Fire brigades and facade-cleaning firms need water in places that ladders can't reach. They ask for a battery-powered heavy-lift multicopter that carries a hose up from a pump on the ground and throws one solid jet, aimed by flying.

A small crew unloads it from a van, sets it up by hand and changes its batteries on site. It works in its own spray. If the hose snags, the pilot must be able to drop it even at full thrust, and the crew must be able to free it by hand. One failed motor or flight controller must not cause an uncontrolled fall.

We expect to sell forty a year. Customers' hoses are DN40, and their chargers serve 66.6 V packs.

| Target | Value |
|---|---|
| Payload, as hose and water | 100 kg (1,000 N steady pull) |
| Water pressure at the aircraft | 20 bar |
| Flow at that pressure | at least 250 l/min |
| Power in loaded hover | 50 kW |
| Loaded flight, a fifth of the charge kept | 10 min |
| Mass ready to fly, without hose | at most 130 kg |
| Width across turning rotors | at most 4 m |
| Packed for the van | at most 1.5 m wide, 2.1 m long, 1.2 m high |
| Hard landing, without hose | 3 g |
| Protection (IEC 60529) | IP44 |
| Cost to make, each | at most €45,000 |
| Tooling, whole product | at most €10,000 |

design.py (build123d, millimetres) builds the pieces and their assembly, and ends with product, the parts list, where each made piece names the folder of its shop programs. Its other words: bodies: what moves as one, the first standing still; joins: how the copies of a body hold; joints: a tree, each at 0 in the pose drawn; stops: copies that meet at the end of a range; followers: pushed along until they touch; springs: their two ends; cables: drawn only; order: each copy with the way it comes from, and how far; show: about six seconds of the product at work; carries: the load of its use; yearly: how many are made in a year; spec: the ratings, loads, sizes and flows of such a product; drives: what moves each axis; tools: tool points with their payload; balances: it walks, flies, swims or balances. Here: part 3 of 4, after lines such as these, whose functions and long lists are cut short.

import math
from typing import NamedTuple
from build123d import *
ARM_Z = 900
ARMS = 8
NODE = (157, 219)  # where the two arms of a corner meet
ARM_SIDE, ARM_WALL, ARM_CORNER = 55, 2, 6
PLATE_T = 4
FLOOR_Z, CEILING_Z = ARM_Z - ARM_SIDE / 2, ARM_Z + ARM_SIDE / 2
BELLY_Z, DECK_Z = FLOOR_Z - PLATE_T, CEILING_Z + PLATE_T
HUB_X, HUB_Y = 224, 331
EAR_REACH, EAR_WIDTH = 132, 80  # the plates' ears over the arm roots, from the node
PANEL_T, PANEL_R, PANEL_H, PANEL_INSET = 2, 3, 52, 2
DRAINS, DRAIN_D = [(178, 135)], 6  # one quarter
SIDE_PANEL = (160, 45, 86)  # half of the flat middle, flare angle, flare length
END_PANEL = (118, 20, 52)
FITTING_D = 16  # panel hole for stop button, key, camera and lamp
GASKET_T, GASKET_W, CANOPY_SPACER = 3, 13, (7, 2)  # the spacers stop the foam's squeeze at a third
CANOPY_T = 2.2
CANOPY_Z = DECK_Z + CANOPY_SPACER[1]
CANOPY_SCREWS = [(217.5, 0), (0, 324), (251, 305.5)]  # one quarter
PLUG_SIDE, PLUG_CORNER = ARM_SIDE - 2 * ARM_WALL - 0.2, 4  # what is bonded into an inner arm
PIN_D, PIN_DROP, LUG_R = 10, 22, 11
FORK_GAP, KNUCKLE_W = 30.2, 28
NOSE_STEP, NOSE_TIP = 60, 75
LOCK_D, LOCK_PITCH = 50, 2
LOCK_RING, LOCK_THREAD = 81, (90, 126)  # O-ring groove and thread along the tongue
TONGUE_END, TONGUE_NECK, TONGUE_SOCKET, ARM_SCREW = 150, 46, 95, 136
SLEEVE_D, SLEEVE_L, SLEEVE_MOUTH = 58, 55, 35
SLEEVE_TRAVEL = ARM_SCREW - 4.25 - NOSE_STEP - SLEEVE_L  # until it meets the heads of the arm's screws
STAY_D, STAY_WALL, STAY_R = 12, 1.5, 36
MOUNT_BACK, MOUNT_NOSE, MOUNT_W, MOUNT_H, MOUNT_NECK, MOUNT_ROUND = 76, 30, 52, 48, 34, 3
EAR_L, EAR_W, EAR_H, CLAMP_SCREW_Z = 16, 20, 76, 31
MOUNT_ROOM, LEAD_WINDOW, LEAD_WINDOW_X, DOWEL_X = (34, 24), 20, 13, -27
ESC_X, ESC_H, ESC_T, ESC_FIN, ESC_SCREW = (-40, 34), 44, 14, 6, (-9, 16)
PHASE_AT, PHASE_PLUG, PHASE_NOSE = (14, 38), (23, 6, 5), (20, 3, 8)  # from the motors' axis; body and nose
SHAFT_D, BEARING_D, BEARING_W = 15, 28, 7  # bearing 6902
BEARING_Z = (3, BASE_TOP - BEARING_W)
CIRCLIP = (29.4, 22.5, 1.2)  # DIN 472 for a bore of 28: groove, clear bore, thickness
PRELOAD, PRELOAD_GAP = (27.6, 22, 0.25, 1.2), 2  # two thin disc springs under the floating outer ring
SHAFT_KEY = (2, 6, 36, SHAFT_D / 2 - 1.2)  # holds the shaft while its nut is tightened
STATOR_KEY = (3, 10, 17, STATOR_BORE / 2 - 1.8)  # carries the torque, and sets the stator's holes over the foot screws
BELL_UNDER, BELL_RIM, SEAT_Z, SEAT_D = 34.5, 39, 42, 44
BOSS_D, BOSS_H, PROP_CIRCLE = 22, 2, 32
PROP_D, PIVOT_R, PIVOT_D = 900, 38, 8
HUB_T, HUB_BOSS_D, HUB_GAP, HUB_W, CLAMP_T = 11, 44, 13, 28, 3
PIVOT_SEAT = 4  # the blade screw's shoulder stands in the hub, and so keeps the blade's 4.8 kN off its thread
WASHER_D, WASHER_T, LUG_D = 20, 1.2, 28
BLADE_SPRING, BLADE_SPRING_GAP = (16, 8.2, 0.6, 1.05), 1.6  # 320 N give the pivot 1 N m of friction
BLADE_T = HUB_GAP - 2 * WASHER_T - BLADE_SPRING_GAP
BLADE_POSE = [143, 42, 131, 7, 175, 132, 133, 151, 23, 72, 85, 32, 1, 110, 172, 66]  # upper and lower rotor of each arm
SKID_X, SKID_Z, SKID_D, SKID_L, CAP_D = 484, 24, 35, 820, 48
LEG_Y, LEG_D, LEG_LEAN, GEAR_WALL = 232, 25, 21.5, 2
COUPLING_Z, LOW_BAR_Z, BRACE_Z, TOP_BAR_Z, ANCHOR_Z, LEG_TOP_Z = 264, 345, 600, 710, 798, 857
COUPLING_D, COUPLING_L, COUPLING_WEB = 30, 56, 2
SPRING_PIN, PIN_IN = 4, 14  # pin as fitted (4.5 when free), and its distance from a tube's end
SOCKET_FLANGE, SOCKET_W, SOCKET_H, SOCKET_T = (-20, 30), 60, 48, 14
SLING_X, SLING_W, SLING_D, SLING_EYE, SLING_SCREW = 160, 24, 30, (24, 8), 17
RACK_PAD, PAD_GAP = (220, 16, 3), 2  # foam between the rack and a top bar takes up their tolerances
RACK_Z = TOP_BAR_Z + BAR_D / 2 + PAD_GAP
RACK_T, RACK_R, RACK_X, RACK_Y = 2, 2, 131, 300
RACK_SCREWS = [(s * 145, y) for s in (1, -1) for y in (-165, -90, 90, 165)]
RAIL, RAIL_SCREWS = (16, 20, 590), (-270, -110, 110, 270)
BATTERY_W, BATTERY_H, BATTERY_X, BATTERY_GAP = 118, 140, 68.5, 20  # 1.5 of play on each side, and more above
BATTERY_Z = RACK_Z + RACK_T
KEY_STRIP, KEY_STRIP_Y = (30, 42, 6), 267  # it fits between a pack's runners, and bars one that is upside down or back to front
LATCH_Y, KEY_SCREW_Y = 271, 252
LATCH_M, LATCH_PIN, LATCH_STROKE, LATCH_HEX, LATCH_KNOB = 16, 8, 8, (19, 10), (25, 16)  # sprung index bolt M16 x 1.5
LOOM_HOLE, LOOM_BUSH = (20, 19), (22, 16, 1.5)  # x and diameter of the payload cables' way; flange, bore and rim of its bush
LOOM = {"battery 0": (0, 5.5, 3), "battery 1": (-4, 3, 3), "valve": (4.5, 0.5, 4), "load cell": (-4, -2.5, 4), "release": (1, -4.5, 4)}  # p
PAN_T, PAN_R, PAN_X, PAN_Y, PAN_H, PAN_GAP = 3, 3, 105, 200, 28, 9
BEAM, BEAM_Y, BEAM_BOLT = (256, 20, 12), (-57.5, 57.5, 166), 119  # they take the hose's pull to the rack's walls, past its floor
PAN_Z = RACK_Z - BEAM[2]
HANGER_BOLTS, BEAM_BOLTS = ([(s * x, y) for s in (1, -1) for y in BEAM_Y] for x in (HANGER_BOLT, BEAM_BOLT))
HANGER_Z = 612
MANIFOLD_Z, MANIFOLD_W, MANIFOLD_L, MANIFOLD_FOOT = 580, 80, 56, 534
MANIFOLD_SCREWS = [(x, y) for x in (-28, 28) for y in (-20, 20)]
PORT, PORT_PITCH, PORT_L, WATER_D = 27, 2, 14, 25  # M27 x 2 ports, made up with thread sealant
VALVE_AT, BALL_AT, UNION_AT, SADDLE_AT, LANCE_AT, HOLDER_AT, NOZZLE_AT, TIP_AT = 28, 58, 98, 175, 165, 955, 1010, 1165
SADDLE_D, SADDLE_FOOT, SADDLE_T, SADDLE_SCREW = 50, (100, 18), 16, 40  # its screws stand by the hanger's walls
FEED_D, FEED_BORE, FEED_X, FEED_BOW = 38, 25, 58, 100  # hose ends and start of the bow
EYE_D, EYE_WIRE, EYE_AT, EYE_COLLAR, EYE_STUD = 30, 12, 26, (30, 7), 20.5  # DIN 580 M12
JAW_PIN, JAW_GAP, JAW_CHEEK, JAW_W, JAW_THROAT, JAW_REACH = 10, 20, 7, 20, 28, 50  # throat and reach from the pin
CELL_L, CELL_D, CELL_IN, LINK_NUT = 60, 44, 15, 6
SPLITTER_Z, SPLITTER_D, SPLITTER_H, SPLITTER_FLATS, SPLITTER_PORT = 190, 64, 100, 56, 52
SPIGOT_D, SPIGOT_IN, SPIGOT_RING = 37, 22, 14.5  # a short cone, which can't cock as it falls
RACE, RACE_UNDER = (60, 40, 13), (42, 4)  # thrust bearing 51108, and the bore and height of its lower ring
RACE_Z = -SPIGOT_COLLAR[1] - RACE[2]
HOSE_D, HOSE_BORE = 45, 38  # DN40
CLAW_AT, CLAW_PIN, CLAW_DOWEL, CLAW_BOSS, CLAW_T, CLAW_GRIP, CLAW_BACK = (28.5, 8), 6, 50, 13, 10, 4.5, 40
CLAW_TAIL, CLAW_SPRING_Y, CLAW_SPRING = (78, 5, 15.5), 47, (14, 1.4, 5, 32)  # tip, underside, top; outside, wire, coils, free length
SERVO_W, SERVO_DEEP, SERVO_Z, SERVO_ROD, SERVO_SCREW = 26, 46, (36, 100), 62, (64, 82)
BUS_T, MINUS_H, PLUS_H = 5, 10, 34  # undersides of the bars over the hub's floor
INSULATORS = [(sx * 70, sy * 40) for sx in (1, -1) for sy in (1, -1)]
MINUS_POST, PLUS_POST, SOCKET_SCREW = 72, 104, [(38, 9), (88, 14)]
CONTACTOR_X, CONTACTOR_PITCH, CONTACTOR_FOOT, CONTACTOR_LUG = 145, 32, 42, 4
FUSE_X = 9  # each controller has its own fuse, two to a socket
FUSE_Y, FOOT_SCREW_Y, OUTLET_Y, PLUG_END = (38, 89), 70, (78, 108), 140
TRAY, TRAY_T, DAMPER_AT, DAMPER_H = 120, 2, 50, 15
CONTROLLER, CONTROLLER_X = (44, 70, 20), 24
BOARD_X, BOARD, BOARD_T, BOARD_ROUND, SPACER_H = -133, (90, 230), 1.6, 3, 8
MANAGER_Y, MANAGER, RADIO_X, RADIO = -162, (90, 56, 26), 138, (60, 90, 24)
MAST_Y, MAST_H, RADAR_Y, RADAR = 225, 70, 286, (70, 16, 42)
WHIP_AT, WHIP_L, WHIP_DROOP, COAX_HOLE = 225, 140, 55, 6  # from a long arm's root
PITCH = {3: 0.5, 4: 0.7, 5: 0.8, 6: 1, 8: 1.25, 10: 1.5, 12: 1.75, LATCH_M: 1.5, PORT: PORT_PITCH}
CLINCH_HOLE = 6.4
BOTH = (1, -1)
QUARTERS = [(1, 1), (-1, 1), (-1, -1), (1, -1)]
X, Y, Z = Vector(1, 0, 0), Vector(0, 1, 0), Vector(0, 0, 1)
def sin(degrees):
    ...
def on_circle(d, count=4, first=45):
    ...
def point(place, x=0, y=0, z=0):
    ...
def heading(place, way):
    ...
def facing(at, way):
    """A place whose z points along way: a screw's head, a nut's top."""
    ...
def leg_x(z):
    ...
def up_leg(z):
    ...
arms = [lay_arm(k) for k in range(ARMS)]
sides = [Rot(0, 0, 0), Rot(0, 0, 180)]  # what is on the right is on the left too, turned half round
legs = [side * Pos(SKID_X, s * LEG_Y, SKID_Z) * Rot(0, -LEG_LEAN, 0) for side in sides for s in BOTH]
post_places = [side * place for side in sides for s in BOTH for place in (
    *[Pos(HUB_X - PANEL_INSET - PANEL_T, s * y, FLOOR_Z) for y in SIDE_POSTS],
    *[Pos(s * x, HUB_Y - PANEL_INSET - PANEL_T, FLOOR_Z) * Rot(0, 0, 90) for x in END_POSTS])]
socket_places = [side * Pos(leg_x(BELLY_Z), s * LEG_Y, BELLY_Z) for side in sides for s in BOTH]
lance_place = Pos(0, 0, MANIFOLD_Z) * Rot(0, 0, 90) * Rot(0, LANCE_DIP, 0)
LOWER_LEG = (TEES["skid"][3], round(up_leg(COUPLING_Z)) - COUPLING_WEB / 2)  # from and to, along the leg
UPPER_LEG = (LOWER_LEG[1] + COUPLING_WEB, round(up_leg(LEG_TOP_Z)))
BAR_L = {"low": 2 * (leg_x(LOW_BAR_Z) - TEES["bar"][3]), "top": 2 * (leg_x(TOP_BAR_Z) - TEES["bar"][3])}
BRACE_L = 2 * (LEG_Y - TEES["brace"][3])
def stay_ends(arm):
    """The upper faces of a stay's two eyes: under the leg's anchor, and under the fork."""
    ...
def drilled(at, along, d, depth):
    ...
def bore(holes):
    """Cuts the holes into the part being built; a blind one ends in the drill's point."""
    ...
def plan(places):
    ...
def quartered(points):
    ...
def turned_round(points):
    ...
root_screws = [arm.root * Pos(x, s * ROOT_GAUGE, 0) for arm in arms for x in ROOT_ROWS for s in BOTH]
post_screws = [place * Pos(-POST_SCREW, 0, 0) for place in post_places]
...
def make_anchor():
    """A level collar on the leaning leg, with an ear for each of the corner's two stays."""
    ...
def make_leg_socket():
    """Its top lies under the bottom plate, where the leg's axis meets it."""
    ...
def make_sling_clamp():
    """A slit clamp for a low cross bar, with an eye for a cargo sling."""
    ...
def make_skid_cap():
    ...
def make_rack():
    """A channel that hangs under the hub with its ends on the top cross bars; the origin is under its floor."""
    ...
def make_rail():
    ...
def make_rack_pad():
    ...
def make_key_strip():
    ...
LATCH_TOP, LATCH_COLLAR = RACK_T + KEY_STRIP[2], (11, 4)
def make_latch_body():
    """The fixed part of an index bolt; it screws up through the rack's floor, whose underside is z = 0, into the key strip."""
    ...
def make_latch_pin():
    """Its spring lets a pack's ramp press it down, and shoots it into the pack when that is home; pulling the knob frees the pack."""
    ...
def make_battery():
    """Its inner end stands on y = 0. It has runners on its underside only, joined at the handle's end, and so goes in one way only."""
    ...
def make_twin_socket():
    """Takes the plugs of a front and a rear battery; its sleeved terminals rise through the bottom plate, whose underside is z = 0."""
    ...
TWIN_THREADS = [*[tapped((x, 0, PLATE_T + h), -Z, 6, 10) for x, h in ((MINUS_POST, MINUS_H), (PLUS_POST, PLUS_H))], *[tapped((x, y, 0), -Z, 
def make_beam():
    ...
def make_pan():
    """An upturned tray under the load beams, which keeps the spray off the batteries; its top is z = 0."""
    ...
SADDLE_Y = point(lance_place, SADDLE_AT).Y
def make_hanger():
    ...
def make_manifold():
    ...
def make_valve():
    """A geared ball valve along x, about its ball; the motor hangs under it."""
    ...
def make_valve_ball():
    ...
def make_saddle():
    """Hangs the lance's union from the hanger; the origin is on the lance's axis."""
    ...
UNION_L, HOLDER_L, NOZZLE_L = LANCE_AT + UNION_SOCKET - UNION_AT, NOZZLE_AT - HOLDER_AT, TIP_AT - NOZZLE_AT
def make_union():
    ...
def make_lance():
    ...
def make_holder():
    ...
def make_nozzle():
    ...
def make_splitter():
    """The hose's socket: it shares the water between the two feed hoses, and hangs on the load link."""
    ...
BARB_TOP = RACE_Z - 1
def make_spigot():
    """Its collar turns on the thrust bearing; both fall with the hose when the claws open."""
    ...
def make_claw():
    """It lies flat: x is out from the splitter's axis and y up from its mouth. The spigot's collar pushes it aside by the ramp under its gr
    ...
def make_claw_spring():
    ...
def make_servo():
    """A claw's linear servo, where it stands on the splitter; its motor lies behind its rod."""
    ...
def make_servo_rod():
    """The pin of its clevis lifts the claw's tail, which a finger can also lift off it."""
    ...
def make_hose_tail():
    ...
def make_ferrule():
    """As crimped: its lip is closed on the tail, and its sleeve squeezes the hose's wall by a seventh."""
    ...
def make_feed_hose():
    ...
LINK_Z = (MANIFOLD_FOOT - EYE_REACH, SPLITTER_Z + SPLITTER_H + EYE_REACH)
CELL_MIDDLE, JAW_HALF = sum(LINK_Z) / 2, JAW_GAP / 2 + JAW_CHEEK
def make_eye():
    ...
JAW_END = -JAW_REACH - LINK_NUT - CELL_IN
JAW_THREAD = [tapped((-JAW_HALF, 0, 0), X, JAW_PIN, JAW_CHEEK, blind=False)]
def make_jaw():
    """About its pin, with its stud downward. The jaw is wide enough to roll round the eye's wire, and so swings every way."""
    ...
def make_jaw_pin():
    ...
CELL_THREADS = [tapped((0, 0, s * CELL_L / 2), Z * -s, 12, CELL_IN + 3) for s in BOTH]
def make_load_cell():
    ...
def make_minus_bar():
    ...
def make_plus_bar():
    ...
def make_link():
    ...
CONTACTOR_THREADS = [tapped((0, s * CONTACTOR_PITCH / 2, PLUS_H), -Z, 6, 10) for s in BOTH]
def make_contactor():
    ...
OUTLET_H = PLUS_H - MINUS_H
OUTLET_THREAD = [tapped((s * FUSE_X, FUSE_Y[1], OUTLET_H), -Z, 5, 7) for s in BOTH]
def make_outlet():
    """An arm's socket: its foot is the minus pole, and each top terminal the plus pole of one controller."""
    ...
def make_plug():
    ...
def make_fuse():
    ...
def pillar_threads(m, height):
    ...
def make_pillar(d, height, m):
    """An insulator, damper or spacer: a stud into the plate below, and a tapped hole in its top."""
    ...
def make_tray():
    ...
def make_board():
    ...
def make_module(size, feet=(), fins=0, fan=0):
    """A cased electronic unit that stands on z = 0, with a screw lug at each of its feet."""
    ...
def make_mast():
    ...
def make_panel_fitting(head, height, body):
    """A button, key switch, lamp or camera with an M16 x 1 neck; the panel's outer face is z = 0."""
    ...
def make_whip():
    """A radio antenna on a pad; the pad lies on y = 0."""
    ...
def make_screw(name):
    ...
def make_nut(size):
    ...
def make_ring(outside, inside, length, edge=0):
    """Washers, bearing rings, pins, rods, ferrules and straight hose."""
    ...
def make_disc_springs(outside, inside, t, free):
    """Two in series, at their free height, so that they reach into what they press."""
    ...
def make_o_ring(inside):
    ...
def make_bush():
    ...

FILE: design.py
def make_cable_bush(sealing=False):
    """A sealing one has a hole for each lead, and none to spare."""
    flange, way, rim = LOOM_BUSH
    way, waist = (0, LOOM_HOLE[1] + 1.4) if sealing else (way, LOOM_HOLE[1] + 0.6)
    with BuildPart() as bush:
        revolve(half_section((way, -6), (LOOM_HOLE[1] - 1, -6), (waist, -5), (waist, 0), (flange, 0), (flange, rim), (way, rim)), Axis.Z)
        if sealing:
            bore([drilled((x, y, rim), -Z, d, rim + 6) for x, y, d in LOOM.values()])
    return bush.part


def make_drain():
    """A rubber duckbill, which lets water out of the hub and none in."""
    with BuildPart() as drain:
        revolve(half_section((0, -PLATE_T - 8), (2, -PLATE_T - 8), (DRAIN_D + 0.5, -PLATE_T - 1), (DRAIN_D + 0.5, 0), (9, 0), (9, 0.5), (3.5, 0.5), (3.5, -PLATE_T - 1), (0, -PLATE_T - 7)), Axis.Z)
    return drain.part


def make_blanking_plug():
    with BuildPart() as plug:
        revolve(half_section((0, -4), (COAX_HOLE - 1, -4), (COAX_HOLE + 0.5, -3), (COAX_HOLE + 0.5, 0), (9, 0), (8, 1), (0, 1)), Axis.Z)
    return plug.part


def make_clinch_nut():
    with BuildPart() as nut:
        revolve(half_section((5, -0.9), (CLINCH_HOLE, -0.9), (CLINCH_HOLE, 0), (8.7, 0), (8.7, 2), (5, 2)), Axis.Z)
    return nut.part


BLADE_SCREW = (PIVOT_D, PIVOT_SEAT + HUB_GAP + CLAMP_T, 6, HUB_T - PIVOT_SEAT, 13)  # shoulder and its length, thread and its length, head


def make_shoulder_screw(d, grip, m, length, head):
    with BuildPart() as screw:
        revolve(half_section((0, -grip - length), (m, -grip - length), (m, -grip), (d - 0.03, -grip), (d - 0.03, 0), (head, 0), (head, 4), (head - 1, 4.5), (0, 4.5)), Axis.Z)
        with BuildSketch(Plane.XY.offset(4.5)):
            RegularPolygon(d / 4, 6, major_radius=False)
        extrude(amount=-3, mode=Mode.SUBTRACT)
    return screw.part


# ================================================================ where each copy stands
def each(frames, *places):
    return [frame * place for frame in frames for place in places]


def from_above(points, z):
    return [Pos(x, y, z) for x, y in points]


def from_below(points, z):
    return [Pos(x, y, z) * Rot(180, 0, 0) for x, y in points]


def heads(holes, over):
    """Screws in these holes, through a piece that is over thick."""
    return [facing(h.at - h.along * over, -h.along) for h in holes]


def pins(holes, length):
    return [facing(h.at + h.along * (h.depth - length) / 2, h.along) for h in holes if h.d == SPRING_PIN]


def hand(m):
    """Rotors 2k and 2k + 1 are the upper and lower one of arm k; neighbours turn against each other."""
    return 1 if (m // 2 + m) % 2 == 0 else -1


def stay_place(arm):
    foot, head = stay_ends(arm)
    return Pos(foot) * Rot(0, 0, math.degrees(math.atan2(head.Y - foot.Y, head.X - foot.X)))


HOME, ALONG_X, ALONG_Y = Location(), Rot(0, 90, 0), Rot(-90, 0, 0)
ROTORS = range(2 * ARMS)
roots = [arm.root * Rot(90 - 90 * arm.sx, 0, 0) for arm in arms]  # left arms lie the other way up, so that the antenna holes face aft
hinges, pods = [arm.hinge for arm in arms], [arm.pod for arm in arms]
flanks = each(pods, HOME, Rot(180, 0, 0))
motors = each(flanks, Pos(0, 0, MOUNT_H / 2))
rotors = [motors[m] * Rot(0, 0, (BLADE_POSE[m] - arms[m // 2].azimuth) * (-1 if m % 2 else 1)) for m in ROTORS]
blades = [[Pos(point(rotors[m], x, y, SEAT_Z + HUB_T + WASHER_T + BLADE_T / 2)) * Rot(0, 0, BLADE_POSE[m] + 180 * j) for j, (x, y) in enumerate(PIVOTS)] for m in ROTORS]
skids = each(sides, Pos(SKID_X, 0, SKID_Z) * Rot(0, -LEG_LEAN, 0))
skid_tees = each(legs, Rot(0, -90, 0))
brace_tees = [leg * Plane((0, 0, up_leg(BRACE_Z)), x_dir=Y * -BOTH[i % 2], z_dir=X).location for i, leg in enumerate(legs)]
bar_tees = each(legs, *[Plane((0, 0, up_leg(z)), x_dir=-X, z_dir=Y).location for z in (LOW_BAR_Z, TOP_BAR_Z)])
couplings = each(legs, Pos(0, 0, LOWER_LEG[1] + COUPLING_WEB / 2))
anchors = each(sides, *[Pos(leg_x(ANCHOR_Z), s * LEG_Y, ANCHOR_Z) for s in BOTH])
slings = [Plane((sx * SLING_X - SLING_W / 2, sy * LEG_Y, LOW_BAR_Z), x_dir=Z, z_dir=X).location for sy in BOTH for sx in BOTH]
side_panels = each(sides, Pos(HUB_X - PANEL_INSET - PANEL_T, 0, ARM_Z))
end_panels = each(sides, Rot(0, 0, 90) * Pos(HUB_Y - PANEL_INSET - PANEL_T, 0, ARM_Z))
fittings = each(side_panels + end_panels, Pos(PANEL_T, 0, 0) * ALONG_X)
outlets = [Pos(x, 0, FLOOR_Z + MINUS_H + BUS_T) * Rot(0, 0, 90 - 90 * s) for x, s in OUTLETS]
bays = each(sides, *[Pos(s * BATTERY_X, 0, RACK_Z) for s in BOTH])
jaws = [Pos(0, 0, LINK_Z[0]), Pos(0, 0, LINK_Z[1]) * Rot(180, 0, 0)]
splitter = Pos(0, 0, SPLITTER_Z)
servos = each(sides, splitter)
whips = [arms[0].root * Pos(WHIP_AT, -ARM_SIDE / 2, 0) * Rot(0, 0, 180), arms[3].root * Pos(WHIP_AT, ARM_SIDE / 2, 0)]
BUS_TOP, TRAY_Z, BOARD_Z = FLOOR_Z + PLUS_H + BUS_T, DECK_Z + DAMPER_H, DECK_Z + SPACER_H
HOSE_TOP, FERRULE_L, WHIP_ARMS = SPLITTER_Z + BARB_TOP, 42, (0, 3)

at = {
    "Skid": each(skids, Pos(0, -SKID_L / 2, 0) * ALONG_Y),
    "Front skid cap": [facing((s * SKID_X, SKID_L / 2, SKID_Z), Y) for s in BOTH],
    "Rear skid cap": [facing((s * SKID_X, -SKID_L / 2, SKID_Z), -Y) for s in BOTH],
    "Skid tee": skid_tees,
    "Lower leg": each(legs, Pos(0, 0, LOWER_LEG[0])),
    "Leg coupling": couplings,
    "Upper leg": each(legs, Pos(0, 0, UPPER_LEG[0])),
    "Bar tee": bar_tees,
    "Brace tee": brace_tees,
    "Brace": each(skids, Pos(0, -BRACE_L / 2, up_leg(BRACE_Z)) * ALONG_Y),
    "Low bar": [Pos(-BAR_L["low"] / 2, s * LEG_Y, LOW_BAR_Z) * ALONG_X for s in BOTH],
    "Top bar": [Pos(-BAR_L["top"] / 2, s * LEG_Y, TOP_BAR_Z) * ALONG_X for s in BOTH],
    "Stay anchor": anchors,
    "Leg socket": socket_places,
    "Skid tee pin": each(skid_tees, *pins(tee_holes("skid"), 40)),
    "Anchor pin": each(anchors, *pins(ANCHOR_HOLES, 40)),
    "Brace tee pin": each(brace_tees, *pins(tee_holes("brace"), 30)),
    "Bar tee pin": each(bar_tees, *pins(tee_holes("bar"), 30)),
    "Coupling pin": each(couplings, *pins(COUPLING_HOLES, 30)),
    "Coupling bolt": each(couplings, *heads(COUPLING_HOLES[1:], 0)),
    "Coupling nut": each(couplings, facing(COUPLING_HOLES[1].at - Y * COUPLING_D, -Y)),
    "Socket pin": each(socket_places, *pins(SOCKET_HOLES, 30)),
    "Socket screw": from_below(plan(socket_screws), BELLY_Z - SOCKET_T),
    "Sling clamp": slings,
    "Sling screw": each(slings, *heads(SLING_HOLES[:1], 0)),
    "Bottom plate": [Pos(0, 0, BELLY_Z)],
    "Top plate": [Pos(0, 0, CEILING_Z)],
    "Post": post_places,
    "Lower post screw": from_below(plan(post_screws), BELLY_Z),
    "Upper post screw": from_above(plan(post_screws), DECK_Z),
    "Side panel": side_panels,
    "End panel": end_panels,
    "Panel screw": each(post_places, *heads(POST_HOLES[2:], PANEL_T)),
    "Side panel seal": side_panels,
    "End panel seal": end_panels,
    "Corner seal": [Pos(sx * NODE[0], sy * NODE[1], ARM_Z) * Rot(90 - 90 * sy, 90 - 90 * sx, 0) for sx, sy in QUARTERS],
    "Drain": from_above(quartered(DRAINS), FLOOR_Z),
    "Canopy gasket": [Pos(0, 0, DECK_Z)],
    "Canopy spacer": from_above(quartered(CANOPY_SCREWS), DECK_Z),
    "Canopy": [Pos(0, 0, CANOPY_Z)],
    "Canopy screw": from_above(quartered(CANOPY_SCREWS), CANOPY_Z + CANOPY_T),
    "Long inner arm": [root for root, arm in zip(roots, arms) if arm.kind == "long"],
    "Short inner arm": [arm.root for arm in arms if arm.kind == "short"],
    "Root block": [arm.root for arm in arms],
    "Lead grommet": each([root for k, root in enumerate(roots) if k not in WHIP_ARMS], Plane.YZ.location),
    "Antenna grommet": each([roots[k] for k in WHIP_ARMS], Plane.YZ.location),
    "Blanking plug": each([root for root, arm in zip(roots, arms) if arm.kind == "long" and arm.sy < 0], facing((WHIP_AT, -ARM_SIDE / 2, 0), -Y)),
    "Lower root screw": from_below(plan(root_screws), BELLY_Z),
    "Upper root screw": from_above(plan(root_screws), DECK_Z),
    "Root collar": [arm.node * Plane((EAR_REACH, 0, 0), x_dir=Y, z_dir=X).location for arm in arms],
    "Hinge fork": hinges,
    "Fork screw": each(hinges, *heads(FORK_HOLES[2:], (ARM_SIDE - PLUG_SIDE) / 2)),
    "Long stay": [stay_place(arm) for arm in arms if arm.kind == "long"],
    "Short stay": [stay_place(arm) for arm in arms if arm.kind == "short"],
    "Stay screw": [facing(eye - Z * 2 * STAY_WALL, -Z) for arm in arms for eye in stay_ends(arm)],
    "Hinge pin": each(hinges, facing((0, ARM_SIDE / 2, -PIN_DROP), -Y)),
    "Hinge nut": each(hinges, facing((0, -ARM_SIDE / 2, -PIN_DROP), -Y)),
    "Hinge tongue": hinges,
    "Hinge bush": each(hinges, *[facing((0, s * KNUCKLE_W / 2, -PIN_DROP), Y * s) for s in BOTH]),
    "Lock ring": each(hinges, Pos(LOCK_RING, 0, 0) * ALONG_X),
    "Lock sleeve": each(hinges, Pos(NOSE_STEP, 0, 0) * ALONG_X),
    "Outer arm": each(hinges, Pos(TONGUE_SOCKET, 0, 0)),

    "Arm screw": each(hinges, *heads(TONGUE_HOLES[1:], 0)),
    "Motor mount": pods,
    "Mount dowel": each(pods, Pos(DOWEL_X, 0, MOUNT_H / 2 - 6)),
    "Clamp screw": each(flanks, facing((EAR_L / 2 - MOUNT_BACK, EAR_W / 2, CLAMP_SCREW_Z), Y)),
    "Speed controller": each(flanks, Pos(0, MOUNT_W / 2, 0)),
    "Controller screw": each(flanks, *[facing((ESC_SCREW[0], MOUNT_W / 2 + ESC_T, s * ESC_SCREW[1]), Y) for s in BOTH]),
    "Controller plug": each(flanks, Pos(LEAD_WINDOW_X, MOUNT_W / 2, 0)),
    "Phase plug": each(flanks, Pos(*PHASE_AT, ESC_H / 2)),
    "Motor base": motors,
    "Foot screw": each(motors, *heads(BASE_HOLES, 0)),
    "Stator": motors,
    "Stator key": motors,
    "Circlip": each(motors, Pos(0, 0, BEARING_Z[0] - CIRCLIP[2])),
    "Preload spring": each(motors, Pos(0, 0, BEARING_Z[1] - PRELOAD_GAP / 2 - PRELOAD[3])),
    "Bearing spacer": rotors,
    "Bearing outer ring": each(motors, *[Pos(0, 0, z) for z in BEARING_Z]),
    "Bearing inner ring": each(motors, *[Pos(0, 0, z) for z in BEARING_Z]),
    "Motor shaft": rotors,
    "Shaft key": rotors,
    "Motor bell": rotors,
    "Magnet ring": rotors,
    "Shaft nut": each(rotors, Pos(0, 0, SEAT_Z + BOSS_H)),
    "Propeller hub": each(rotors, Pos(0, 0, SEAT_Z)),
    "Clamp plate": each(rotors, Pos(0, 0, SEAT_Z + HUB_T + HUB_GAP)),
    "Propeller screw": each(rotors, *from_above(on_circle(PROP_CIRCLE), SEAT_Z + HUB_T + HUB_GAP + CLAMP_T)),
    "Blade screw": each(rotors, *from_above(PIVOTS, SEAT_Z + HUB_T + HUB_GAP + CLAMP_T)),
    "Hub washer": each(rotors, *from_above(PIVOTS, SEAT_Z + HUB_T)),
    "Clamp washer": each(rotors, *from_above(PIVOTS, SEAT_Z + HUB_T + WASHER_T + BLADE_T)),
    "Blade spring": each(rotors, *from_above(PIVOTS, SEAT_Z + HUB_T + HUB_GAP - BLADE_SPRING_GAP / 2 - BLADE_SPRING[3])),
    "Blade CCW": [place for m in ROTORS if hand(m) > 0 for place in blades[m]],
    "Blade CW": [place for m in ROTORS if hand(m) < 0 for place in blades[m]],
    "Battery rack": [Pos(0, 0, RACK_Z)],
    "Clinch nut": from_above(CLINCH_NUTS, FLOOR_Z),
    "Rack screw": from_below(RACK_SCREWS, BELLY_Z - RACK_T),
    "Rack pad": each(sides, Pos(0, LEG_Y, RACK_Z - RACK_PAD[2])),
    "Loom seal": [Pos(LOOM_HOLE[0], 0, FLOOR_Z)],
    "Cable bush": [Pos(LOOM_HOLE[0], 0, z) for z in (BATTERY_Z, PAN_Z)],
    "Centre rail": [Pos(0, 0, BATTERY_Z)],
    "Rail screw": from_below([(0, y) for y in RAIL_SCREWS], RACK_Z),
    "Battery": each(bays, Pos(0, BATTERY_GAP, RACK_T)),
    "Key strip": each(bays, Pos(0, KEY_STRIP_Y, RACK_T)),
    "Key screw": each(bays, *from_below([(0, KEY_SCREW_Y)], 0)),
    "Battery latch": each(bays, Pos(0, LATCH_Y, 0)),
    "Latch pin": each(bays, Pos(0, LATCH_Y, 0)),
    "Battery socket": each(sides, Pos(0, 0, BELLY_Z)),
    "Battery socket screw": from_above(TWIN_SCREWS, FLOOR_Z),
    "Insulator": from_above(INSULATORS, FLOOR_Z),
    "Minus busbar": [Pos(0, 0, FLOOR_Z + MINUS_H)],
    "Insulator screw": from_above(INSULATORS, FLOOR_Z + MINUS_H + BUS_T),
    "Minus terminal screw": from_above(turned_round([(MINUS_POST, 0)]), FLOOR_Z + MINUS_H + BUS_T),
    "Contactor": each(sides, Pos(CONTACTOR_X, CONTACTOR_PITCH / 2, FLOOR_Z)),
    "Contactor screw": from_above(CONTACTOR_SCREWS, FLOOR_Z + CONTACTOR_LUG),
    "Plus busbar": [Pos(0, 0, FLOOR_Z + PLUS_H)],
    "Battery link": each(sides, Pos(0, 0, FLOOR_Z + PLUS_H)),
    "Plus terminal screw": from_above(turned_round([(PLUS_POST, 0), (CONTACTOR_X, 0), (CONTACTOR_X, CONTACTOR_PITCH)]), BUS_TOP),
    "Arm socket": outlets,
    "Arm socket screw": each(outlets, Pos(0, FOOT_SCREW_Y, 2)),
    "Arm plug": outlets,
    "Arm fuse": each(outlets, *[Pos(s * FUSE_X, 0, OUTLET_H) for s in BOTH]),
    "Fuse screw": each(outlets, *[Pos(s * FUSE_X, y, OUTLET_H + 2) for s in BOTH for y in FUSE_Y]),
    "Stop button": fittings[:1],
    "Arming key switch": fittings[1:2],
    "Camera": fittings[2:3],
    "Status lamp": fittings[3:],
    "Panel nut": each(side_panels + end_panels, Rot(0, -90, 0)),
    "Damper": from_above(DAMPERS, DECK_Z),
    "Avionics tray": [Pos(0, 0, TRAY_Z)],
    "Tray screw": from_above(DAMPERS, TRAY_Z + TRAY_T),
    "Flight controller": each(sides, Pos(CONTROLLER_X, 0, TRAY_Z + TRAY_T)),
    "Board spacer": from_above(SPACERS, DECK_Z),
    "Signal board": [Pos(BOARD_X, 0, BOARD_Z)],
    "Board screw": from_above(SPACERS, BOARD_Z + BOARD_T),
    "Power manager": each(sides, Pos(0, MANAGER_Y, DECK_Z)),
    "Radio": [Pos(RADIO_X, 0, DECK_Z)],
    "Radar": each(sides, Pos(0, RADAR_Y + RADAR[1] / 2, DECK_Z)),
    "Module screw": from_above(MANAGER_SCREWS + RADIO_SCREWS + RADAR_SCREWS, DECK_Z + 2),
    "Satellite antenna": each(sides, Pos(0, MAST_Y, DECK_Z)),
    "Whip antenna": whips,
    "Load beam": [Pos(0, y, PAN_Z) for y in BEAM_Y],
    "Beam bolt": from_above(BEAM_BOLTS, BATTERY_Z),
    "Payload pan": [Pos(0, 0, PAN_Z)],
    "Hanger": [Pos(0, 0, HANGER_Z)],
    "Hanger bolt": from_below(HANGER_BOLTS, PAN_Z - 2 * PAN_T),
    "Manifold": [Pos(0, 0, MANIFOLD_Z)],
    "Manifold screw": from_above(MANIFOLD_SCREWS, HANGER_Z + PAN_T),
    "Valve": [lance_place * Pos(BALL_AT, 0, 0)],
    "Valve ball": [lance_place * Pos(BALL_AT, 0, 0)],
    "Lance saddle": [Pos(point(lance_place, SADDLE_AT))],
    "Saddle screw": from_above([(s * SADDLE_SCREW, SADDLE_Y) for s in BOTH], HANGER_Z + PAN_T),
    "Lance union": [lance_place * Pos(UNION_AT, 0, 0) * ALONG_X],
    "Lance": [lance_place * Pos(LANCE_AT, 0, 0) * ALONG_X],
    "Nozzle holder": [lance_place * Pos(HOLDER_AT, 0, 0) * ALONG_X],
    "Nozzle": [lance_place * Pos(NOZZLE_AT, 0, 0) * ALONG_X],
    "Link eye": [*from_below([(0, 0)], MANIFOLD_FOOT), splitter * Pos(0, 0, SPLITTER_H)],
    "Link jaw": jaws,
    "Jaw pin": each(jaws, Pos(JAW_HALF, 0, 0) * ALONG_X),
    "Link nut": each(jaws, Pos(0, 0, -JAW_REACH - LINK_NUT)),
    "Load cell": [Pos(0, 0, CELL_MIDDLE)],
    "Splitter": [splitter],
    "Hose tail": each(sides, Pos(MANIFOLD_W / 2, 0, MANIFOLD_Z) * ALONG_X, splitter * Pos(SPLITTER_FLATS / 2, 0, SPLITTER_PORT) * ALONG_X),
    "Feed hose": sides,
    "Feed ferrule": each(sides, *[Pos(FEED_X, 0, z) * ALONG_X for z in (MANIFOLD_Z, SPLITTER_Z + SPLITTER_PORT)]),
    "Release servo": servos,
    "Servo rod": each(servos, Pos(0, SERVO_ROD, 0)),
    "Servo screw": each([splitter], *heads(SPLITTER_HOLES[2:6], SERVO_DEEP)),
    "Release claw": each(servos, Plane((-CLAW_T / 2, 0, 0), x_dir=Y, z_dir=X).location),
    "Claw dowel": each(servos, Pos(-CLAW_DOWEL / 2, *CLAW_AT) * ALONG_X),
    "Claw spring": each(servos, Pos(0, CLAW_SPRING_Y, CLAW_TAIL[2])),
    "Swivel lower ring": [splitter * Pos(0, 0, RACE_Z)],
    "Swivel upper ring": [splitter * Pos(0, 0, RACE_Z + RACE_UNDER[1])],
    "Hose spigot": [splitter],
    "Spigot ring": [splitter * Pos(0, 0, SPIGOT_RING)],
    "Supply hose": [Pos(0, 0, 5)],
    "Supply ferrule": [Pos(0, 0, HOSE_TOP - FERRULE_L)],
}

# The standard part behind each name, class 10.9 with a black zinc-flake coat; every screw in a tapped hole goes in with sealing threadlocker
SCREWS = {
    "Socket screw": "ISO4762 M5x25", "Sling screw": "ISO4762 M4x16", "Lower post screw": "ISO7380 M5x12", "Upper post screw": "ISO7380 M5x12",
    "Panel screw": "ISO7380 M4x10", "Canopy screw": "ISO7380 M4x10", "Lower root screw": "ISO7380 M6x16", "Upper root screw": "ISO7380 M6x16",
    "Fork screw": "ISO7380 M5x10", "Stay screw": "ISO7380 M6x16", "Arm screw": "ISO4762 M5x6", "Clamp screw": "ISO4762 M5x20",
    "Controller screw": "ISO7380 M4x20", "Foot screw": "ISO4762 M5x12", "Propeller screw": "ISO4762 M4x35", "Rack screw": "ISO7380 M5x10",
    "Rail screw": "ISO7380 M5x12", "Battery socket screw": "ISO7380 M5x12", "Insulator screw": "ISO7380 M4x10",
    "Minus terminal screw": "ISO7380 M6x12", "Contactor screw": "ISO7380 M4x8", "Plus terminal screw": "ISO7380 M6x12", "Arm socket screw": "ISO7380 M5x8",
    "Fuse screw": "ISO7380 M5x8", "Tray screw": "ISO7380 M4x6", "Board screw": "ISO7380 M3x6", "Module screw": "ISO7380 M4x6",
    "Hanger bolt": "ISO4762 M6x16", "Manifold screw": "ISO4762 M6x12", "Saddle screw": "ISO4762 M5x12", "Servo screw": "ISO4762 M5x55",
    "Beam bolt": "ISO7380 M6x12", "Key screw": "ISO7380 M4x8", "Coupling bolt": "ISO4762 M5x40",
}


def placed(name, part=None):
    part = part or make_screw(SCREWS[name])
    return [place * part for place in at[name]]


if __name__ == "__main__":
    short_pin, long_pin = make_ring(SPRING_PIN, 2.4, 30, 0.4), make_ring(SPRING_PIN, 2.4, 40, 0.4)
    blade_washer, skid_cap = make_ring(WASHER_D, 8.2, WASHER_T), make_skid_cap()
    radar_feet = [(x, y - RADAR_Y - RADAR[1] / 2) for x, y in RADAR_SCREWS[:2]]
    assembly = Compound(children=[
        *placed("Skid", make_gear_tube("skid")),  # Skid
        *placed("Front skid cap", skid_cap),  # Front skid cap
        *placed("Rear skid cap", skid_cap),  # Rear skid cap
        *placed("Skid tee", make_tee("skid")),  # Skid tee
        *placed("Lower leg", make_gear_tube("lower leg")),  # Lower leg
        *placed("Leg coupling", make_coupling()),  # Leg coupling
        *placed("Upper leg", make_gear_tube("upper leg")),  # Upper leg
        *placed("Bar tee", make_tee("bar")),  # Bar tee
        *placed("Brace tee", make_tee("brace")),  # Brace tee
        *placed("Brace", make_gear_tube("brace")),  # Brace
        *placed("Low bar", make_gear_tube("low bar")),  # Low bar
        *placed("Top bar", make_gear_tube("top bar")),  # Top bar
        *placed("Stay anchor", make_anchor()),  # Stay anchor
        *placed("Leg socket", make_leg_socket()),  # Leg socket
        *placed("Skid tee pin", long_pin),  # Skid tee pin
        *placed("Anchor pin", long_pin),  # Anchor pin
        *placed("Brace tee pin", short_pin),  # Brace tee pin
        *placed("Bar tee pin", short_pin),  # Bar tee pin
        *placed("Coupling pin", short_pin),  # Coupling pin
        *placed("Coupling bolt"),  # Coupling bolt
        *placed("Coupling nut", make_nut("M5")),  # Coupling nut
        *placed("Socket pin", short_pin),  # Socket pin
        *placed("Socket screw"),  # Socket screw
        *placed("Sling clamp", make_sling_clamp()),  # Sling clamp
        *placed("Sling screw"),  # Sling screw
        *placed("Bottom plate", make_bottom_plate()),  # Bottom plate
        *placed("Top plate", make_top_plate()),  # Top plate
        *placed("Post", make_post()),  # Post
        *placed("Lower post screw"),  # Lower post screw
        *placed("Upper post screw"),  # Upper post screw
        *placed("Side panel", make_side_panel()),  # Side panel
        *placed("End panel", make_end_panel()),  # End panel
        *placed("Panel screw"),  # Panel screw
        *placed("Side panel seal", make_panel_seal(SIDE_PANEL, side_panels[0], (7, 0))),  # Side panel seal
        *placed("End panel seal", make_panel_seal(END_PANEL, end_panels[0], (1, 2))),  # End panel seal
        *placed("Corner seal", make_corner_seal()),  # Corner seal
        *placed("Drain", make_drain()),  # Drain
        *placed("Canopy gasket", make_gasket()),  # Canopy gasket
        *placed("Canopy spacer", make_ring(CANOPY_SPACER[0], 4.3, CANOPY_SPACER[1])),  # Canopy spacer
        *placed("Canopy", make_canopy()),  # Canopy
        *placed("Canopy screw"),  # Canopy screw
        *placed("Long inner arm", make_inner_arm("long")),  # Long inner arm
        *placed("Short inner arm", make_inner_arm("short")),  # Short inner arm
        *placed("Root block", make_root_block()),  # Root block
        *placed("Lead grommet", make_grommet()),  # Lead grommet
        *placed("Antenna grommet", make_grommet(coax=True)),  # Antenna grommet
        *placed("Blanking plug", make_blanking_plug()),  # Blanking plug
        *placed("Lower root screw"),  # Lower root screw
        *placed("Upper root screw"),  # Upper root screw
        *placed("Root collar", make_collar()),  # Root collar
        *placed("Hinge fork", make_fork()),  # Hinge fork
        *placed("Fork screw"),  # Fork screw
        *placed("Long stay", make_stay("long")),  # Long stay
        *placed("Short stay", make_stay("short")),  # Short stay
        *placed("Stay screw"),  # Stay screw
        *placed("Hinge pin", make_hinge_pin()),  # Hinge pin
        *placed("Hinge nut", make_nut("M8")),  # Hinge nut
        *placed("Hinge tongue", make_tongue()),  # Hinge tongue
        *placed("Hinge bush", make_bush()),  # Hinge bush
        *placed("Lock ring", make_o_ring(46)),  # Lock ring
        *placed("Lock sleeve", make_sleeve()),  # Lock sleeve
        *placed("Outer arm", make_outer_arm()),  # Outer arm
        *placed("Arm screw"),  # Arm screw
        *placed("Motor mount", make_mount()),  # Motor mount
        *placed("Mount dowel", make_ring(SPRING_PIN, 2.4, 6, 0.4)),  # Mount dowel
        *placed("Clamp screw"),  # Clamp screw
        *placed("Speed controller", make_controller()),  # Speed controller
        *placed("Controller screw"),  # Controller screw
        *placed("Controller plug", make_controller_plug()),  # Controller plug
        *placed("Phase plug", make_phase_plug()),  # Phase plug
        *placed("Motor base", make_motor_base()),  # Motor base
        *placed("Foot screw"),  # Foot screw
        *placed("Stator", make_stator()),  # Stator
        *placed("Stator key", make_key(*STATOR_KEY)),  # Stator key
        *placed("Circlip", make_circlip()),  # Circlip
        *placed("Preload spring", make_disc_springs(*PRELOAD)),  # Preload spring
        *placed("Bearing spacer", make_bearing_spacer()),  # Bearing spacer
        *placed("Bearing outer ring", make_ring(BEARING_D, 19.6, BEARING_W, 0.3)),  # Bearing outer ring
        *placed("Bearing inner ring", make_ring(19.2, SHAFT_D, BEARING_W)),  # Bearing inner ring
        *placed("Motor shaft", make_motor_shaft()),  # Motor shaft
        *placed("Shaft key", make_key(*SHAFT_KEY)),  # Shaft key
        *placed("Motor bell", make_bell()),  # Motor bell
        *placed("Magnet ring", make_magnet_ring()),  # Magnet ring
        *placed("Shaft nut", make_nut("M10x1")),  # Shaft nut
        *placed("Propeller hub", make_propeller_hub()),  # Propeller hub
        *placed("Clamp plate", make_clamp_plate()),  # Clamp plate
        *placed("Propeller screw"),  # Propeller screw
        *placed("Blade screw", make_shoulder_screw(*BLADE_SCREW)),  # Blade screw
        *placed("Hub washer", blade_washer),  # Hub washer
        *placed("Clamp washer", blade_washer),  # Clamp washer
        *placed("Blade spring", make_disc_springs(*BLADE_SPRING)),  # Blade spring
        *placed("Blade CCW", make_blade(1)),  # Blade CCW
        *placed("Blade CW", make_blade(-1)),  # Blade CW
        *placed("Battery rack", make_rack()),  # Battery rack
        *placed("Clinch nut", make_clinch_nut()),  # Clinch nut
        *placed("Rack screw"),  # Rack screw
        *placed("Rack pad", make_rack_pad()),  # Rack pad
        *placed("Loom seal", make_cable_bush(sealing=True)),  # Loom seal
        *placed("Cable bush", make_cable_bush()),  # Cable bush
        *placed("Centre rail", make_rail()),  # Centre rail
        *placed("Rail screw"),  # Rail screw
        *placed("Battery", make_battery()),  # Battery
        *placed("Key strip", make_key_strip()),  # Key strip
        *placed("Key screw"),  # Key screw
        *placed("Battery latch", make_latch_body()),  # Battery latch
        *placed("Latch pin", make_latch_pin()),  # Latch pin
        *placed("Battery socket", make_twin_socket()),  # Battery socket
        *placed("Battery socket screw"),  # Battery socket screw
        *placed("Insulator", make_pillar(16, MINUS_H, 4)),  # Insulator
        *placed("Minus busbar", make_minus_bar()),  # Minus busbar
        *placed("Insulator screw"),  # Insulator screw
        *placed("Minus terminal screw"),  # Minus terminal screw
        *placed("Contactor", make_contactor()),  # Contactor
        *placed("Contactor screw"),  # Contactor screw
        *placed("Plus busbar", make_plus_bar()),  # Plus busbar
        *placed("Battery link", make_link()),  # Battery link
        *placed("Plus terminal screw"),  # Plus terminal screw
        *placed("Arm socket", make_outlet()),  # Arm socket
        *placed("Arm socket screw"),  # Arm socket screw
        *placed("Arm plug", make_plug()),  # Arm plug
        *placed("Arm fuse", make_fuse()),  # Arm fuse
        *placed("Fuse screw"),  # Fuse screw
        *placed("Stop button", make_panel_fitting(36, 20, 34)),  # Stop button
        *placed("Arming key switch", make_panel_fitting(22, 8, 34)),  # Arming key switch
        *placed("Camera", make_panel_fitting(40, 38, 20)),  # Camera
        *placed("Status lamp", make_panel_fitting(24, 8, 20)),  # Status lamp
        *placed("Panel nut", make_nut("M16x1")),  # Panel nut
        *placed("Damper", make_pillar(15, DAMPER_H, 4)),  # Damper
        *placed("Avionics tray", make_tray()),  # Avionics tray
        *placed("Tray screw"),  # Tray screw
        *placed("Flight controller", make_module(CONTROLLER)),  # Flight controller
        *placed("Board spacer", make_pillar(6, SPACER_H, 3)),  # Board spacer
        *placed("Signal board", make_board()),  # Signal board
        *placed("Board screw"),  # Board screw
        *placed("Power manager", make_module(MANAGER, [(x, 0) for x, _ in MANAGER_SCREWS[:2]], fins=9)),  # Power manager
        *placed("Radio", make_module(RADIO, [(0, y) for _, y in RADIO_SCREWS], fan=44)),  # Radio
        *placed("Radar", make_module(RADAR, radar_feet)),  # Radar
        *placed("Module screw"),  # Module screw
        *placed("Satellite antenna", make_mast()),  # Satellite antenna
        *placed("Whip antenna", make_whip()),  # Whip antenna
        *placed("Load beam", make_beam()),  # Load beam
        *placed("Beam bolt"),  # Beam bolt
        *placed("Payload pan", make_pan()),  # Payload pan
        *placed("Hanger", make_hanger()),  # Hanger
        *placed("Hanger bolt"),  # Hanger bolt
        *placed("Manifold", make_manifold()),  # Manifold
        *placed("Manifold screw"),  # Manifold screw
        *placed("Valve", make_valve()),  # Valve
        *placed("Valve ball", make_valve_ball()),  # Valve ball
        *placed("Lance saddle", make_saddle()),  # Lance saddle
        *placed("Saddle screw"),  # Saddle screw
        *placed("Lance union", make_union()),  # Lance union
        *placed("Lance", make_lance()),  # Lance
        *placed("Nozzle holder", make_holder()),  # Nozzle holder
        *placed("Nozzle", make_nozzle()),  # Nozzle
        *placed("Link eye", make_eye()),  # Link eye
        *placed("Link jaw", make_jaw()),  # Link jaw
        *placed("Jaw pin", make_jaw_pin()),  # Jaw pin
        *placed("Link nut", make_nut("M12")),  # Link nut
        *placed("Load cell", make_load_cell()),  # Load cell
        *placed("Splitter", make_splitter()),  # Splitter
        *placed("Hose tail", make_hose_tail()),  # Hose tail
        *placed("Feed hose", make_feed_hose()),  # Feed hose
        *placed("Feed ferrule", make_ferrule()),  # Feed ferrule
        *placed("Release servo", make_servo()),  # Release servo
        *placed("Servo rod", make_servo_rod()),  # Servo rod
        *placed("Servo screw"),  # Servo screw
        *placed("Release claw", make_claw()),  # Release claw
        *placed("Claw dowel", make_ring(CLAW_PIN, 0, CLAW_DOWEL, 0.6)),  # Claw dowel
        *placed("Claw spring", make_claw_spring()),  # Claw spring
        *placed("Swivel lower ring", make_ring(RACE[0], RACE_UNDER[0], RACE_UNDER[1], 0.3)),  # Swivel lower ring
        *placed("Swivel upper ring", make_ring(RACE[0] - 0.2, RACE[1], RACE[2] - RACE_UNDER[1])),  # Swivel upper ring
        *placed("Hose spigot", make_spigot()),  # Hose spigot
        *placed("Spigot ring", make_o_ring(28)),  # Spigot ring
        *placed("Supply hose", make_ring(HOSE_D, HOSE_BORE, HOSE_TOP - 5)),  # Supply hose
        *placed("Supply ferrule", make_ring(HOSE_D + 4, HOSE_D - 1, FERRULE_L, 0.5)),  # Supply ferrule
    ])


# ================================================================ the product
def copy(name, i=0):
    return f"{name}-{i + 1}"


def every(*names):
    return [copy(name, i) for name in names for i in range(len(at[name]))]


def share(i, count, *names):
    """The copies of these pieces that belong to arm, rotor, leg or side i of count."""
    return [copy(name, j) for name in names for j in range(i * len(at[name]) // count, (i + 1) * len(at[name]) // count)]


def of_kind(k, name):
    return copy(f"{arms[k].kind.title()} {name}", sum(arm.kind == arms[k].kind for arm in arms[:k]))


def grommet(k):
    return copy("Antenna grommet", WHIP_ARMS.index(k)) if k in WHIP_ARMS else copy("Lead grommet", k - sum(k > other for other in WHIP_ARMS))


def blade(m, j):
    return copy("Blade CCW" if hand(m) > 0 else "Blade CW", m // 2 * 2 + j)


def rotor(m):
    return f"{'lower' if m % 2 else 'upper'} rotor {m // 2 + 1}"


def xyz(v):
    return [round(c, 4) for c in v]


def made(folder, material, finish, *threads):
    return {"folder": folder, "material": material, "finish": finish, **({"threads": list(threads)} if threads else {})}


def bought(name, finish, material, grams, *threads):
    return {"bought": name, "finish": finish, "material": material, "grams": grams, **({"threads": list(threads)} if threads else {})}


def thread(male, d, pitch, start, end, way=Z):
    return {"male": male, "d": d, "pitch": pitch, "from": xyz(way * start), "to": xyz(way * end)}


def threads_of(holes):
    return [{"male": False, "d": h.d, "pitch": PITCH[h.d], "from": xyz(h.at), "to": xyz(h.at + h.along * h.depth)} for h in holes]


def pillar(m, height):
    return [thread(True, m, PITCH[m], 0, -PLATE_T), *threads_of(pillar_threads(m, height))]


AL, AL7, SHEET, INOX = "aluminium 6061-T6", "aluminium 7075-T6", "aluminium 5052-H32", "stainless steel 303"
BLACK, CARBON, GREY, RED, AMBER = (f"{colour} anodised" for colour in ("#17181a", "#1d1e21", "#55585c", "#c8102e", "#c9792b"))
BRIGHT, RED_PAINT, PLASTIC, RUBBER = "aluminium", "#c8102e paint", "black plastic", "black rubber"
NECK = thread(True, FITTING_D, 1, 0, -14)
MOTOR = "frameless brushless outrunner motor 100 x 20, 36 slots, 42 magnets, 80 rpm/V, 66 V 6 kW peak"
VALVE = "motor ball valve DN20 PN40, 12 V 5 W, CAN"
SERVO = "self-locking linear servo actuator with clevis, 12 V 30 W, 1000 N, 10 mm/s, stroke 7.5, CAN, IP67"
INDEX_BOLT = "sprung stainless index bolt M16 x 1.5, pin 8, stroke 8"
THRUST_BEARING = "stainless thrust ball bearing 51108, 40 x 60 x 13"
JAW = "stainless rigging jaw with screw pin 10 and stud M12, 10 kN"

pieces = {
    "Skid": made("skid", AL7, GREY),
    "Skid tee": made("skid_tee", AL, GREY),
    "Lower leg": made("lower_leg", AL7, GREY),
    "Leg coupling": made("leg_coupling", AL, BRIGHT),
    "Upper leg": made("upper_leg", AL7, GREY),
    "Bar tee": made("bar_tee", AL, BRIGHT),
    "Brace tee": made("brace_tee", AL, GREY),
    "Brace": made("brace", AL7, GREY),
    "Low bar": made("low_bar", AL7, GREY),
    "Top bar": made("top_bar", AL7, GREY),
    "Stay anchor": made("stay_anchor", AL, BLACK),
    "Leg socket": made("leg_socket", AL, BLACK),
    "Sling clamp": made("sling_clamp", AL, RED),
    "Bottom plate": made("bottom_plate", AL, CARBON),  # soft enough for the clinch nuts
    "Top plate": made("top_plate", AL7, RED_PAINT),
    "Post": made("post", AL, BLACK),
    "Side panel": made("side_panel", SHEET, RED_PAINT),
    "End panel": made("end_panel", SHEET, RED_PAINT),
    "Canopy gasket": made("canopy_gasket", "foam", "#7a1420 foam"),
    "Canopy": made("canopy", "ASA", "#c8102e plastic"),
    "Long inner arm": made("long_inner_arm", AL7, CARBON),
    "Short inner arm": made("short_inner_arm", AL7, CARBON),
    "Root block": made("root_block", AL, BRIGHT),
    "Lead grommet": made("lead_grommet", "rubber EPDM", RUBBER),
    "Antenna grommet": made("antenna_grommet", "rubber EPDM", RUBBER),
    "Root collar": made("root_collar", "rubber EPDM", RUBBER),
    "Hinge fork": made("hinge_fork", AL7, BLACK),
    "Long stay": made("long_stay", SHEET, "#17181a paint"),
    "Short stay": made("short_stay", SHEET, "#17181a paint"),
    "Hinge pin": made("hinge_pin", INOX, "stainless steel"),
    "Hinge tongue": made("hinge_tongue", AL7, BLACK, thread(True, LOCK_D, LOCK_PITCH, *LOCK_THREAD, X)),
    "Lock sleeve": made("lock_sleeve", AL, BLACK, thread(False, LOCK_D, LOCK_PITCH, SLEEVE_MOUTH, SLEEVE_L)),
    "Outer arm": made("outer_arm", AL7, CARBON),
    "Motor mount": made("motor_mount", AL, BLACK),
    "Motor base": made("motor_base", AL, BLACK),
    "Motor shaft": made("motor_shaft", INOX, "stainless steel"),
    "Bearing spacer": made("bearing_spacer", INOX, "stainless steel"),
    "Motor bell": made("motor_bell", AL, BLACK),
    "Propeller hub": made("propeller_hub", AL7, BLACK),
    "Clamp plate": made("clamp_plate", AL7, BLACK),
    "Battery rack": made("battery_rack", SHEET, BLACK),
    "Centre rail": made("centre_rail", AL, BLACK),
    "Rack pad": made("rack_pad", "foam", "#17181a foam"),
    "Key strip": made("key_strip", AL, BLACK, *threads_of(KEY_STRIP_HOLES)),
    "Minus busbar": made("minus_busbar", "copper", "tin"),
    "Plus busbar": made("plus_busbar", "copper", "tin"),
    "Battery link": made("battery_link", "copper", "tin"),
    "Avionics tray": made("avionics_tray", "phenolic laminate", PLASTIC),
    "Signal board": made("signal_board", "FR4", "green"),
    "Load beam": made("load_beam", AL, BLACK),
    "Payload pan": made("payload_pan", SHEET, BRIGHT),
    "Hanger": made("hanger", SHEET, GREY),
    "Manifold": made("manifold", AL, GREY),
    "Lance saddle": made("lance_saddle", AL, BLACK),
    "Lance union": made("lance_union", AL, BLACK, thread(True, PORT, PORT_PITCH, -PORT_L, -3.5)),
    "Lance": made("lance", AL, BLACK),
    "Nozzle holder": made("nozzle_holder", AL, BLACK, thread(False, PORT, PORT_PITCH, HOLDER_L, HOLDER_L - PORT_L - 1)),
    "Nozzle": made("nozzle", AL, BLACK, thread(True, PORT, PORT_PITCH, -PORT_L, -3.5)),
    "Splitter": made("splitter", AL, AMBER),
    "Release claw": made("release_claw", "stainless steel 304", "stainless steel"),
    "Claw spring": made("claw_spring", "stainless steel 304", "stainless steel"),
    "Hose spigot": made("hose_spigot", "brass C360", "brass"),
    **{name: {"bought": size, "finish": "black zinc"} for name, size in SCREWS.items()},
    **{name: {"bought": size} for name, size in {
        "Hinge nut": "ISO7040 M8", "Coupling nut": "ISO7040 M5", "Shaft nut": "ISO10511 M10x1",
        "Link nut": "ISO4035 M12", "Claw dowel": f"ISO2338 {CLAW_PIN}x{CLAW_DOWEL}", "Clinch nut": "CLINCH M5",
        "Lock ring": "ORING 46x2", "Spigot ring": "ORING 28x2", "Bearing outer ring": "BEARING 6902", "Bearing inner ring": "BEARING 6902"}.items()},
    **{name: bought("spring pin ISO 8752 4 x 30", "stainless steel", "stainless spring steel 301", 2) for name in ("Brace tee pin", "Bar tee pin", "Coupling pin", "Socket pin")},
    **{name: bought("spring pin ISO 8752 4 x 40", "stainless steel", "stainless spring steel 301", 2.5) for name in ("Skid tee pin", "Anchor pin")},
    **{name: bought("steel-backed acetal thrust washer 8.2 x 20 x 1.2", "stainless steel", "stainless steel 304", 2) for name in ("Hub washer", "Clamp washer")},
    "Blade spring": {**bought("two disc springs DIN 2093 B 16 in series", "stainless steel", "stainless spring steel 301", 1.4), "flexible": True},
    "Preload spring": {**bought("two preload disc springs for a 28 mm bearing, in series, 60 N", "stainless steel", "stainless spring steel 301", 0.6), "flexible": True},
    "Circlip": {**bought("circlip DIN 472 28 x 1.2", "stainless steel", "stainless spring steel 301", 1.8), "flexible": True},
    "Mount dowel": bought("spring pin ISO 8752 4 x 6", "stainless steel", "stainless spring steel 301", 0.4),
    "Front skid cap": bought("rubber tube cap 35", RUBBER, "rubber EPDM", 38),
    "Rear skid cap": bought("rubber tube cap 35", "#e4e4e2 rubber", "rubber EPDM", 38),
    "Cable bush": bought("rubber cable bush 16 for a hole of 19", RUBBER, "rubber EPDM", 1),
    "Loom seal": bought("rubber sealing bush for five leads, for a hole of 19", RUBBER, "rubber EPDM", 2),
    "Drain": bought("rubber duckbill drain for a hole of 6", RUBBER, "rubber EPDM", 0.4),

    **{name: bought("MS polymer sealant, from the cartridge", RUBBER, "silicone", grams) for name, grams in (("Side panel seal", 16), ("End panel seal", 14), ("Corner seal", 9))},
    "Blanking plug": bought("rubber blanking plug for a hole of 6", RUBBER, "rubber EPDM", 0.2),
    "Hinge bush": bought("flanged bronze bush 10 x 12 x 12", "bronze", "phosphor bronze", 5),
    "Shaft key": bought("parallel key DIN 6885 A 2 x 2 x 6", "stainless steel", "stainless steel 316", 0.2),
    "Stator key": bought("parallel key DIN 6885 A 3 x 3 x 10", "stainless steel", "stainless steel 316", 0.7),
    "Stator": bought(MOTOR, "copper", "electrical steel M270-35A", 720),
    "Magnet ring": bought(MOTOR, "blackened steel", "mild steel S235", 265),
    "Speed controller": bought("sensorless FOC speed controller 18S 120 A, isolated PWM input, potted IP66", BLACK, AL, 150),
    "Controller plug": bought("keyed sealed plug 100 V 120 A with two signal pins", "#e8a317 plastic", "PA6-GF30 V0", 12),
    "Phase plug": bought("keyed sealed three-pole motor plug 100 V 100 A peak", PLASTIC, "PA6-GF30 V0", 8),
    "Blade CCW": bought("carbon folding propeller blade 36 inch, anticlockwise", CARBON, "carbon fibre", 115),
    "Blade CW": bought("carbon folding propeller blade 36 inch, clockwise", CARBON, "carbon fibre", 115),
    "Blade screw": bought("shoulder screw {} x {}, M{} x {}, zinc flake, with locking patch".format(*BLADE_SCREW), "black zinc", "alloy steel 42CrMo4", 13,
                          thread(True, 6, PITCH[6], -BLADE_SCREW[1], -BLADE_SCREW[1] - BLADE_SCREW[3])),
    "Battery latch": bought(INDEX_BOLT, "stainless steel", "stainless steel 303", 26, thread(True, LATCH_M, PITCH[LATCH_M], 0, LATCH_TOP)),
    "Latch pin": bought(INDEX_BOLT, "#c8102e plastic", "stainless steel 303", 20),
    "Canopy spacer": bought("spacer ring 4.3 x 7 x 2", "stainless steel", "stainless steel 304", 0.4),
    "Battery": bought("plug-in lithium battery 18S 66.6 V 28 Ah 400 A with protection, thermistors and CAN", "#23202b plastic", "PC-ABS V0", 9500),
    "Battery socket": bought("twin blind-mate battery socket 100 V 2 x 400 A with data pins", PLASTIC, "PBT-GF30 V0", 260, *threads_of(TWIN_THREADS)),
    "Insulator": bought("busbar insulator M4, 10 high", "#8c2318 plastic", "bakelite", 5, *pillar(4, MINUS_H)),
    "Contactor": bought("sealed DC contactor 120 V 500 A, 800 A for 2 min, coil 12 V 6 W", PLASTIC, "PBT-GF30 V0", 290, *threads_of(CONTACTOR_THREADS)),
    "Arm socket": bought("keyed anti-spark socket 100 V 200 A with data pins, bolt-on", "#e8a317 plastic", "PA6-GF30 V0", 45, *threads_of(OUTLET_THREAD)),
    "Arm plug": bought("keyed anti-spark plug 100 V 200 A with data pins", "#e8a317 plastic", "PA6-GF30 V0", 40),
    "Arm fuse": bought("bolt-down fuse 100 V 100 A", "#d8d2c0 plastic", "copper", 14),
    "Stop button": bought("latching two-pole stop button 16 mm, 24 V 3 A, IP65", "#e02018 plastic", "PC", 25, NECK),
    "Arming key switch": bought("two-pole key switch 16 mm, 24 V 3 A, IP65", "#3a0d12 plastic", "zinc", 30, NECK),
    "Camera": bought("bullet video camera 12 V 2 W, IP67", PLASTIC, AL, 70, NECK),
    "Status lamp": bought("status lamp 12 V 1 W, CAN, IP67", "#b9d8b4 plastic", "PC", 12, NECK),
    "Panel nut": bought("panel nut M16 x 1", "nickel", "brass C360", 4, thread(False, FITTING_D, 1, 0, 4)),
    "Damper": bought("rubber damper 15 x 15, M4 stud and insert", RUBBER, "rubber NR", 6, *pillar(4, DAMPER_H)),
    "Board spacer": bought("spacer M3 x 8, male and female", "brass", "brass C360", 2, *pillar(3, SPACER_H)),
    "Flight controller": bought("flight controller with inertial unit and barometer, 5 V 2 W", "#2b3440 plastic", AL, 90),
    "Power manager": bought("power manager 18S to 12 V, separate current-limited outputs of 3 A and 8 A, switched bus precharge with ready contact, leads fused at their lugs", BLACK, AL, 210),
    "Radio": bought("control and video radio 12 V 10 W with fan and a latching two-pole cut-off relay", PLASTIC, AL, 140),
    "Radar": bought("obstacle radar 77 GHz, 12 V 2 W, CAN", "#d9d9d6 plastic", "PC", 70),
    "Satellite antenna": bought("satellite receiver and antenna on a mast, 5 V 0.5 W", "#d9d9d6 plastic", "PC", 55, thread(True, 4, PITCH[4], 0, -PLATE_T)),
    "Whip antenna": bought("whip antenna 2.4 GHz on an adhesive pad", PLASTIC, "ABS", 20),
    "Valve": bought(VALVE, PLASTIC, "stainless steel 316", 560, thread(True, PORT, PORT_PITCH, VALVE_AT - BALL_AT, VALVE_AT - BALL_AT - PORT_L, X),
                    thread(False, PORT, PORT_PITCH, UNION_AT - BALL_AT, UNION_AT - BALL_AT - PORT_L - 1, X)),
    "Valve ball": bought(VALVE, "stainless steel", "stainless steel 316", 130),
    "Link eye": bought("eye bolt DIN 580 M12, zinc flake", "zinc steel", "mild steel S235", 150, thread(True, 12, PITCH[12], 0, -EYE_STUD)),
    "Link jaw": bought(JAW, "stainless steel", "stainless steel 316", 135, thread(True, 12, PITCH[12], -JAW_THROAT - 9, JAW_END), *threads_of(JAW_THREAD)),
    "Jaw pin": bought(JAW, "stainless steel", "stainless steel 316", 29, thread(True, JAW_PIN, PITCH[JAW_PIN], JAW_CHEEK + 1 - 2 * JAW_HALF, -2 * JAW_HALF)),
    "Load cell": bought("tension load cell 5 kN, M12, 12 V, CAN, IP67", "stainless steel", "stainless steel 316", 280, *threads_of(CELL_THREADS)),
    "Hose tail": bought("hose tail for DN25 with swivelling stud M27 x 2", "aluminium", AL, 57, thread(True, PORT, PORT_PITCH, 0, -PORT_L)),
    "Feed hose": bought("pressure hose DN25, 40 bar", RUBBER, "rubber EPDM", 480),
    "Feed ferrule": bought("crimp ferrule for DN25 hose", GREY, AL, 24),
    "Supply hose": bought("lined woven fire hose DN40, 40 bar", "#e6e3dc rubber", "rubber EPDM", 60),
    "Supply ferrule": bought("crimp ferrule for DN40 hose", BLACK, AL, 41),
    "Release servo": bought(SERVO, "#a8281c plastic", AL, 210),
    "Servo rod": bought(SERVO, "stainless steel", "stainless steel 304", 32),
    "Swivel upper ring": bought(THRUST_BEARING, "stainless steel", "stainless steel 420", 80),
    "Swivel lower ring": bought(THRUST_BEARING, "stainless steel", "stainless steel 420", 45),
}

# ---------------------------------------------------------------- bodies, joints and drives
ON_ARM = ("Hinge tongue", "Hinge bush", "Lock ring", "Outer arm", "Arm screw", "Motor mount", "Mount dowel", "Clamp screw", "Speed controller", "Controller screw",
          "Controller plug", "Phase plug", "Motor base", "Foot screw", "Stator", "Stator key", "Bearing outer ring", "Circlip", "Preload spring")
ON_ROTOR = ("Motor shaft", "Shaft key", "Bearing inner ring", "Bearing spacer", "Motor bell", "Magnet ring", "Shaft nut", "Propeller hub", "Clamp plate", "Propeller screw",
            "Blade screw", "Hub washer", "Clamp washer", "Blade spring")
UNLOCKED = SLEEVE_TRAVEL / LOCK_PITCH * 360


def parked(m):
    """A rotor turned across its arm, and its blades swung in along the arm, ready for folding."""
    turn = (arms[m // 2].azimuth - BLADE_POSE[m]) % 180 - 90
    swings = [90 * round(sin(arms[m // 2].azimuth + 180 - BLADE_POSE[m] - 180 * j - turn)) for j in (0, 1)]
    return {rotor(m): round(turn * hand(m), 1)}, {f"{rotor(m)} blade {j + 1}": swings[j] for j in (0, 1)}


def joint(name, kind, on, place, way, **more):
    return {"name": name, "type": kind, "on": on, "moves": more.pop("moves", name), "at": xyz(place.position), "axis": xyz(heading(place, way)), **more}


bodies, joints, stops = {"frame": every("Bottom plate")}, [], []
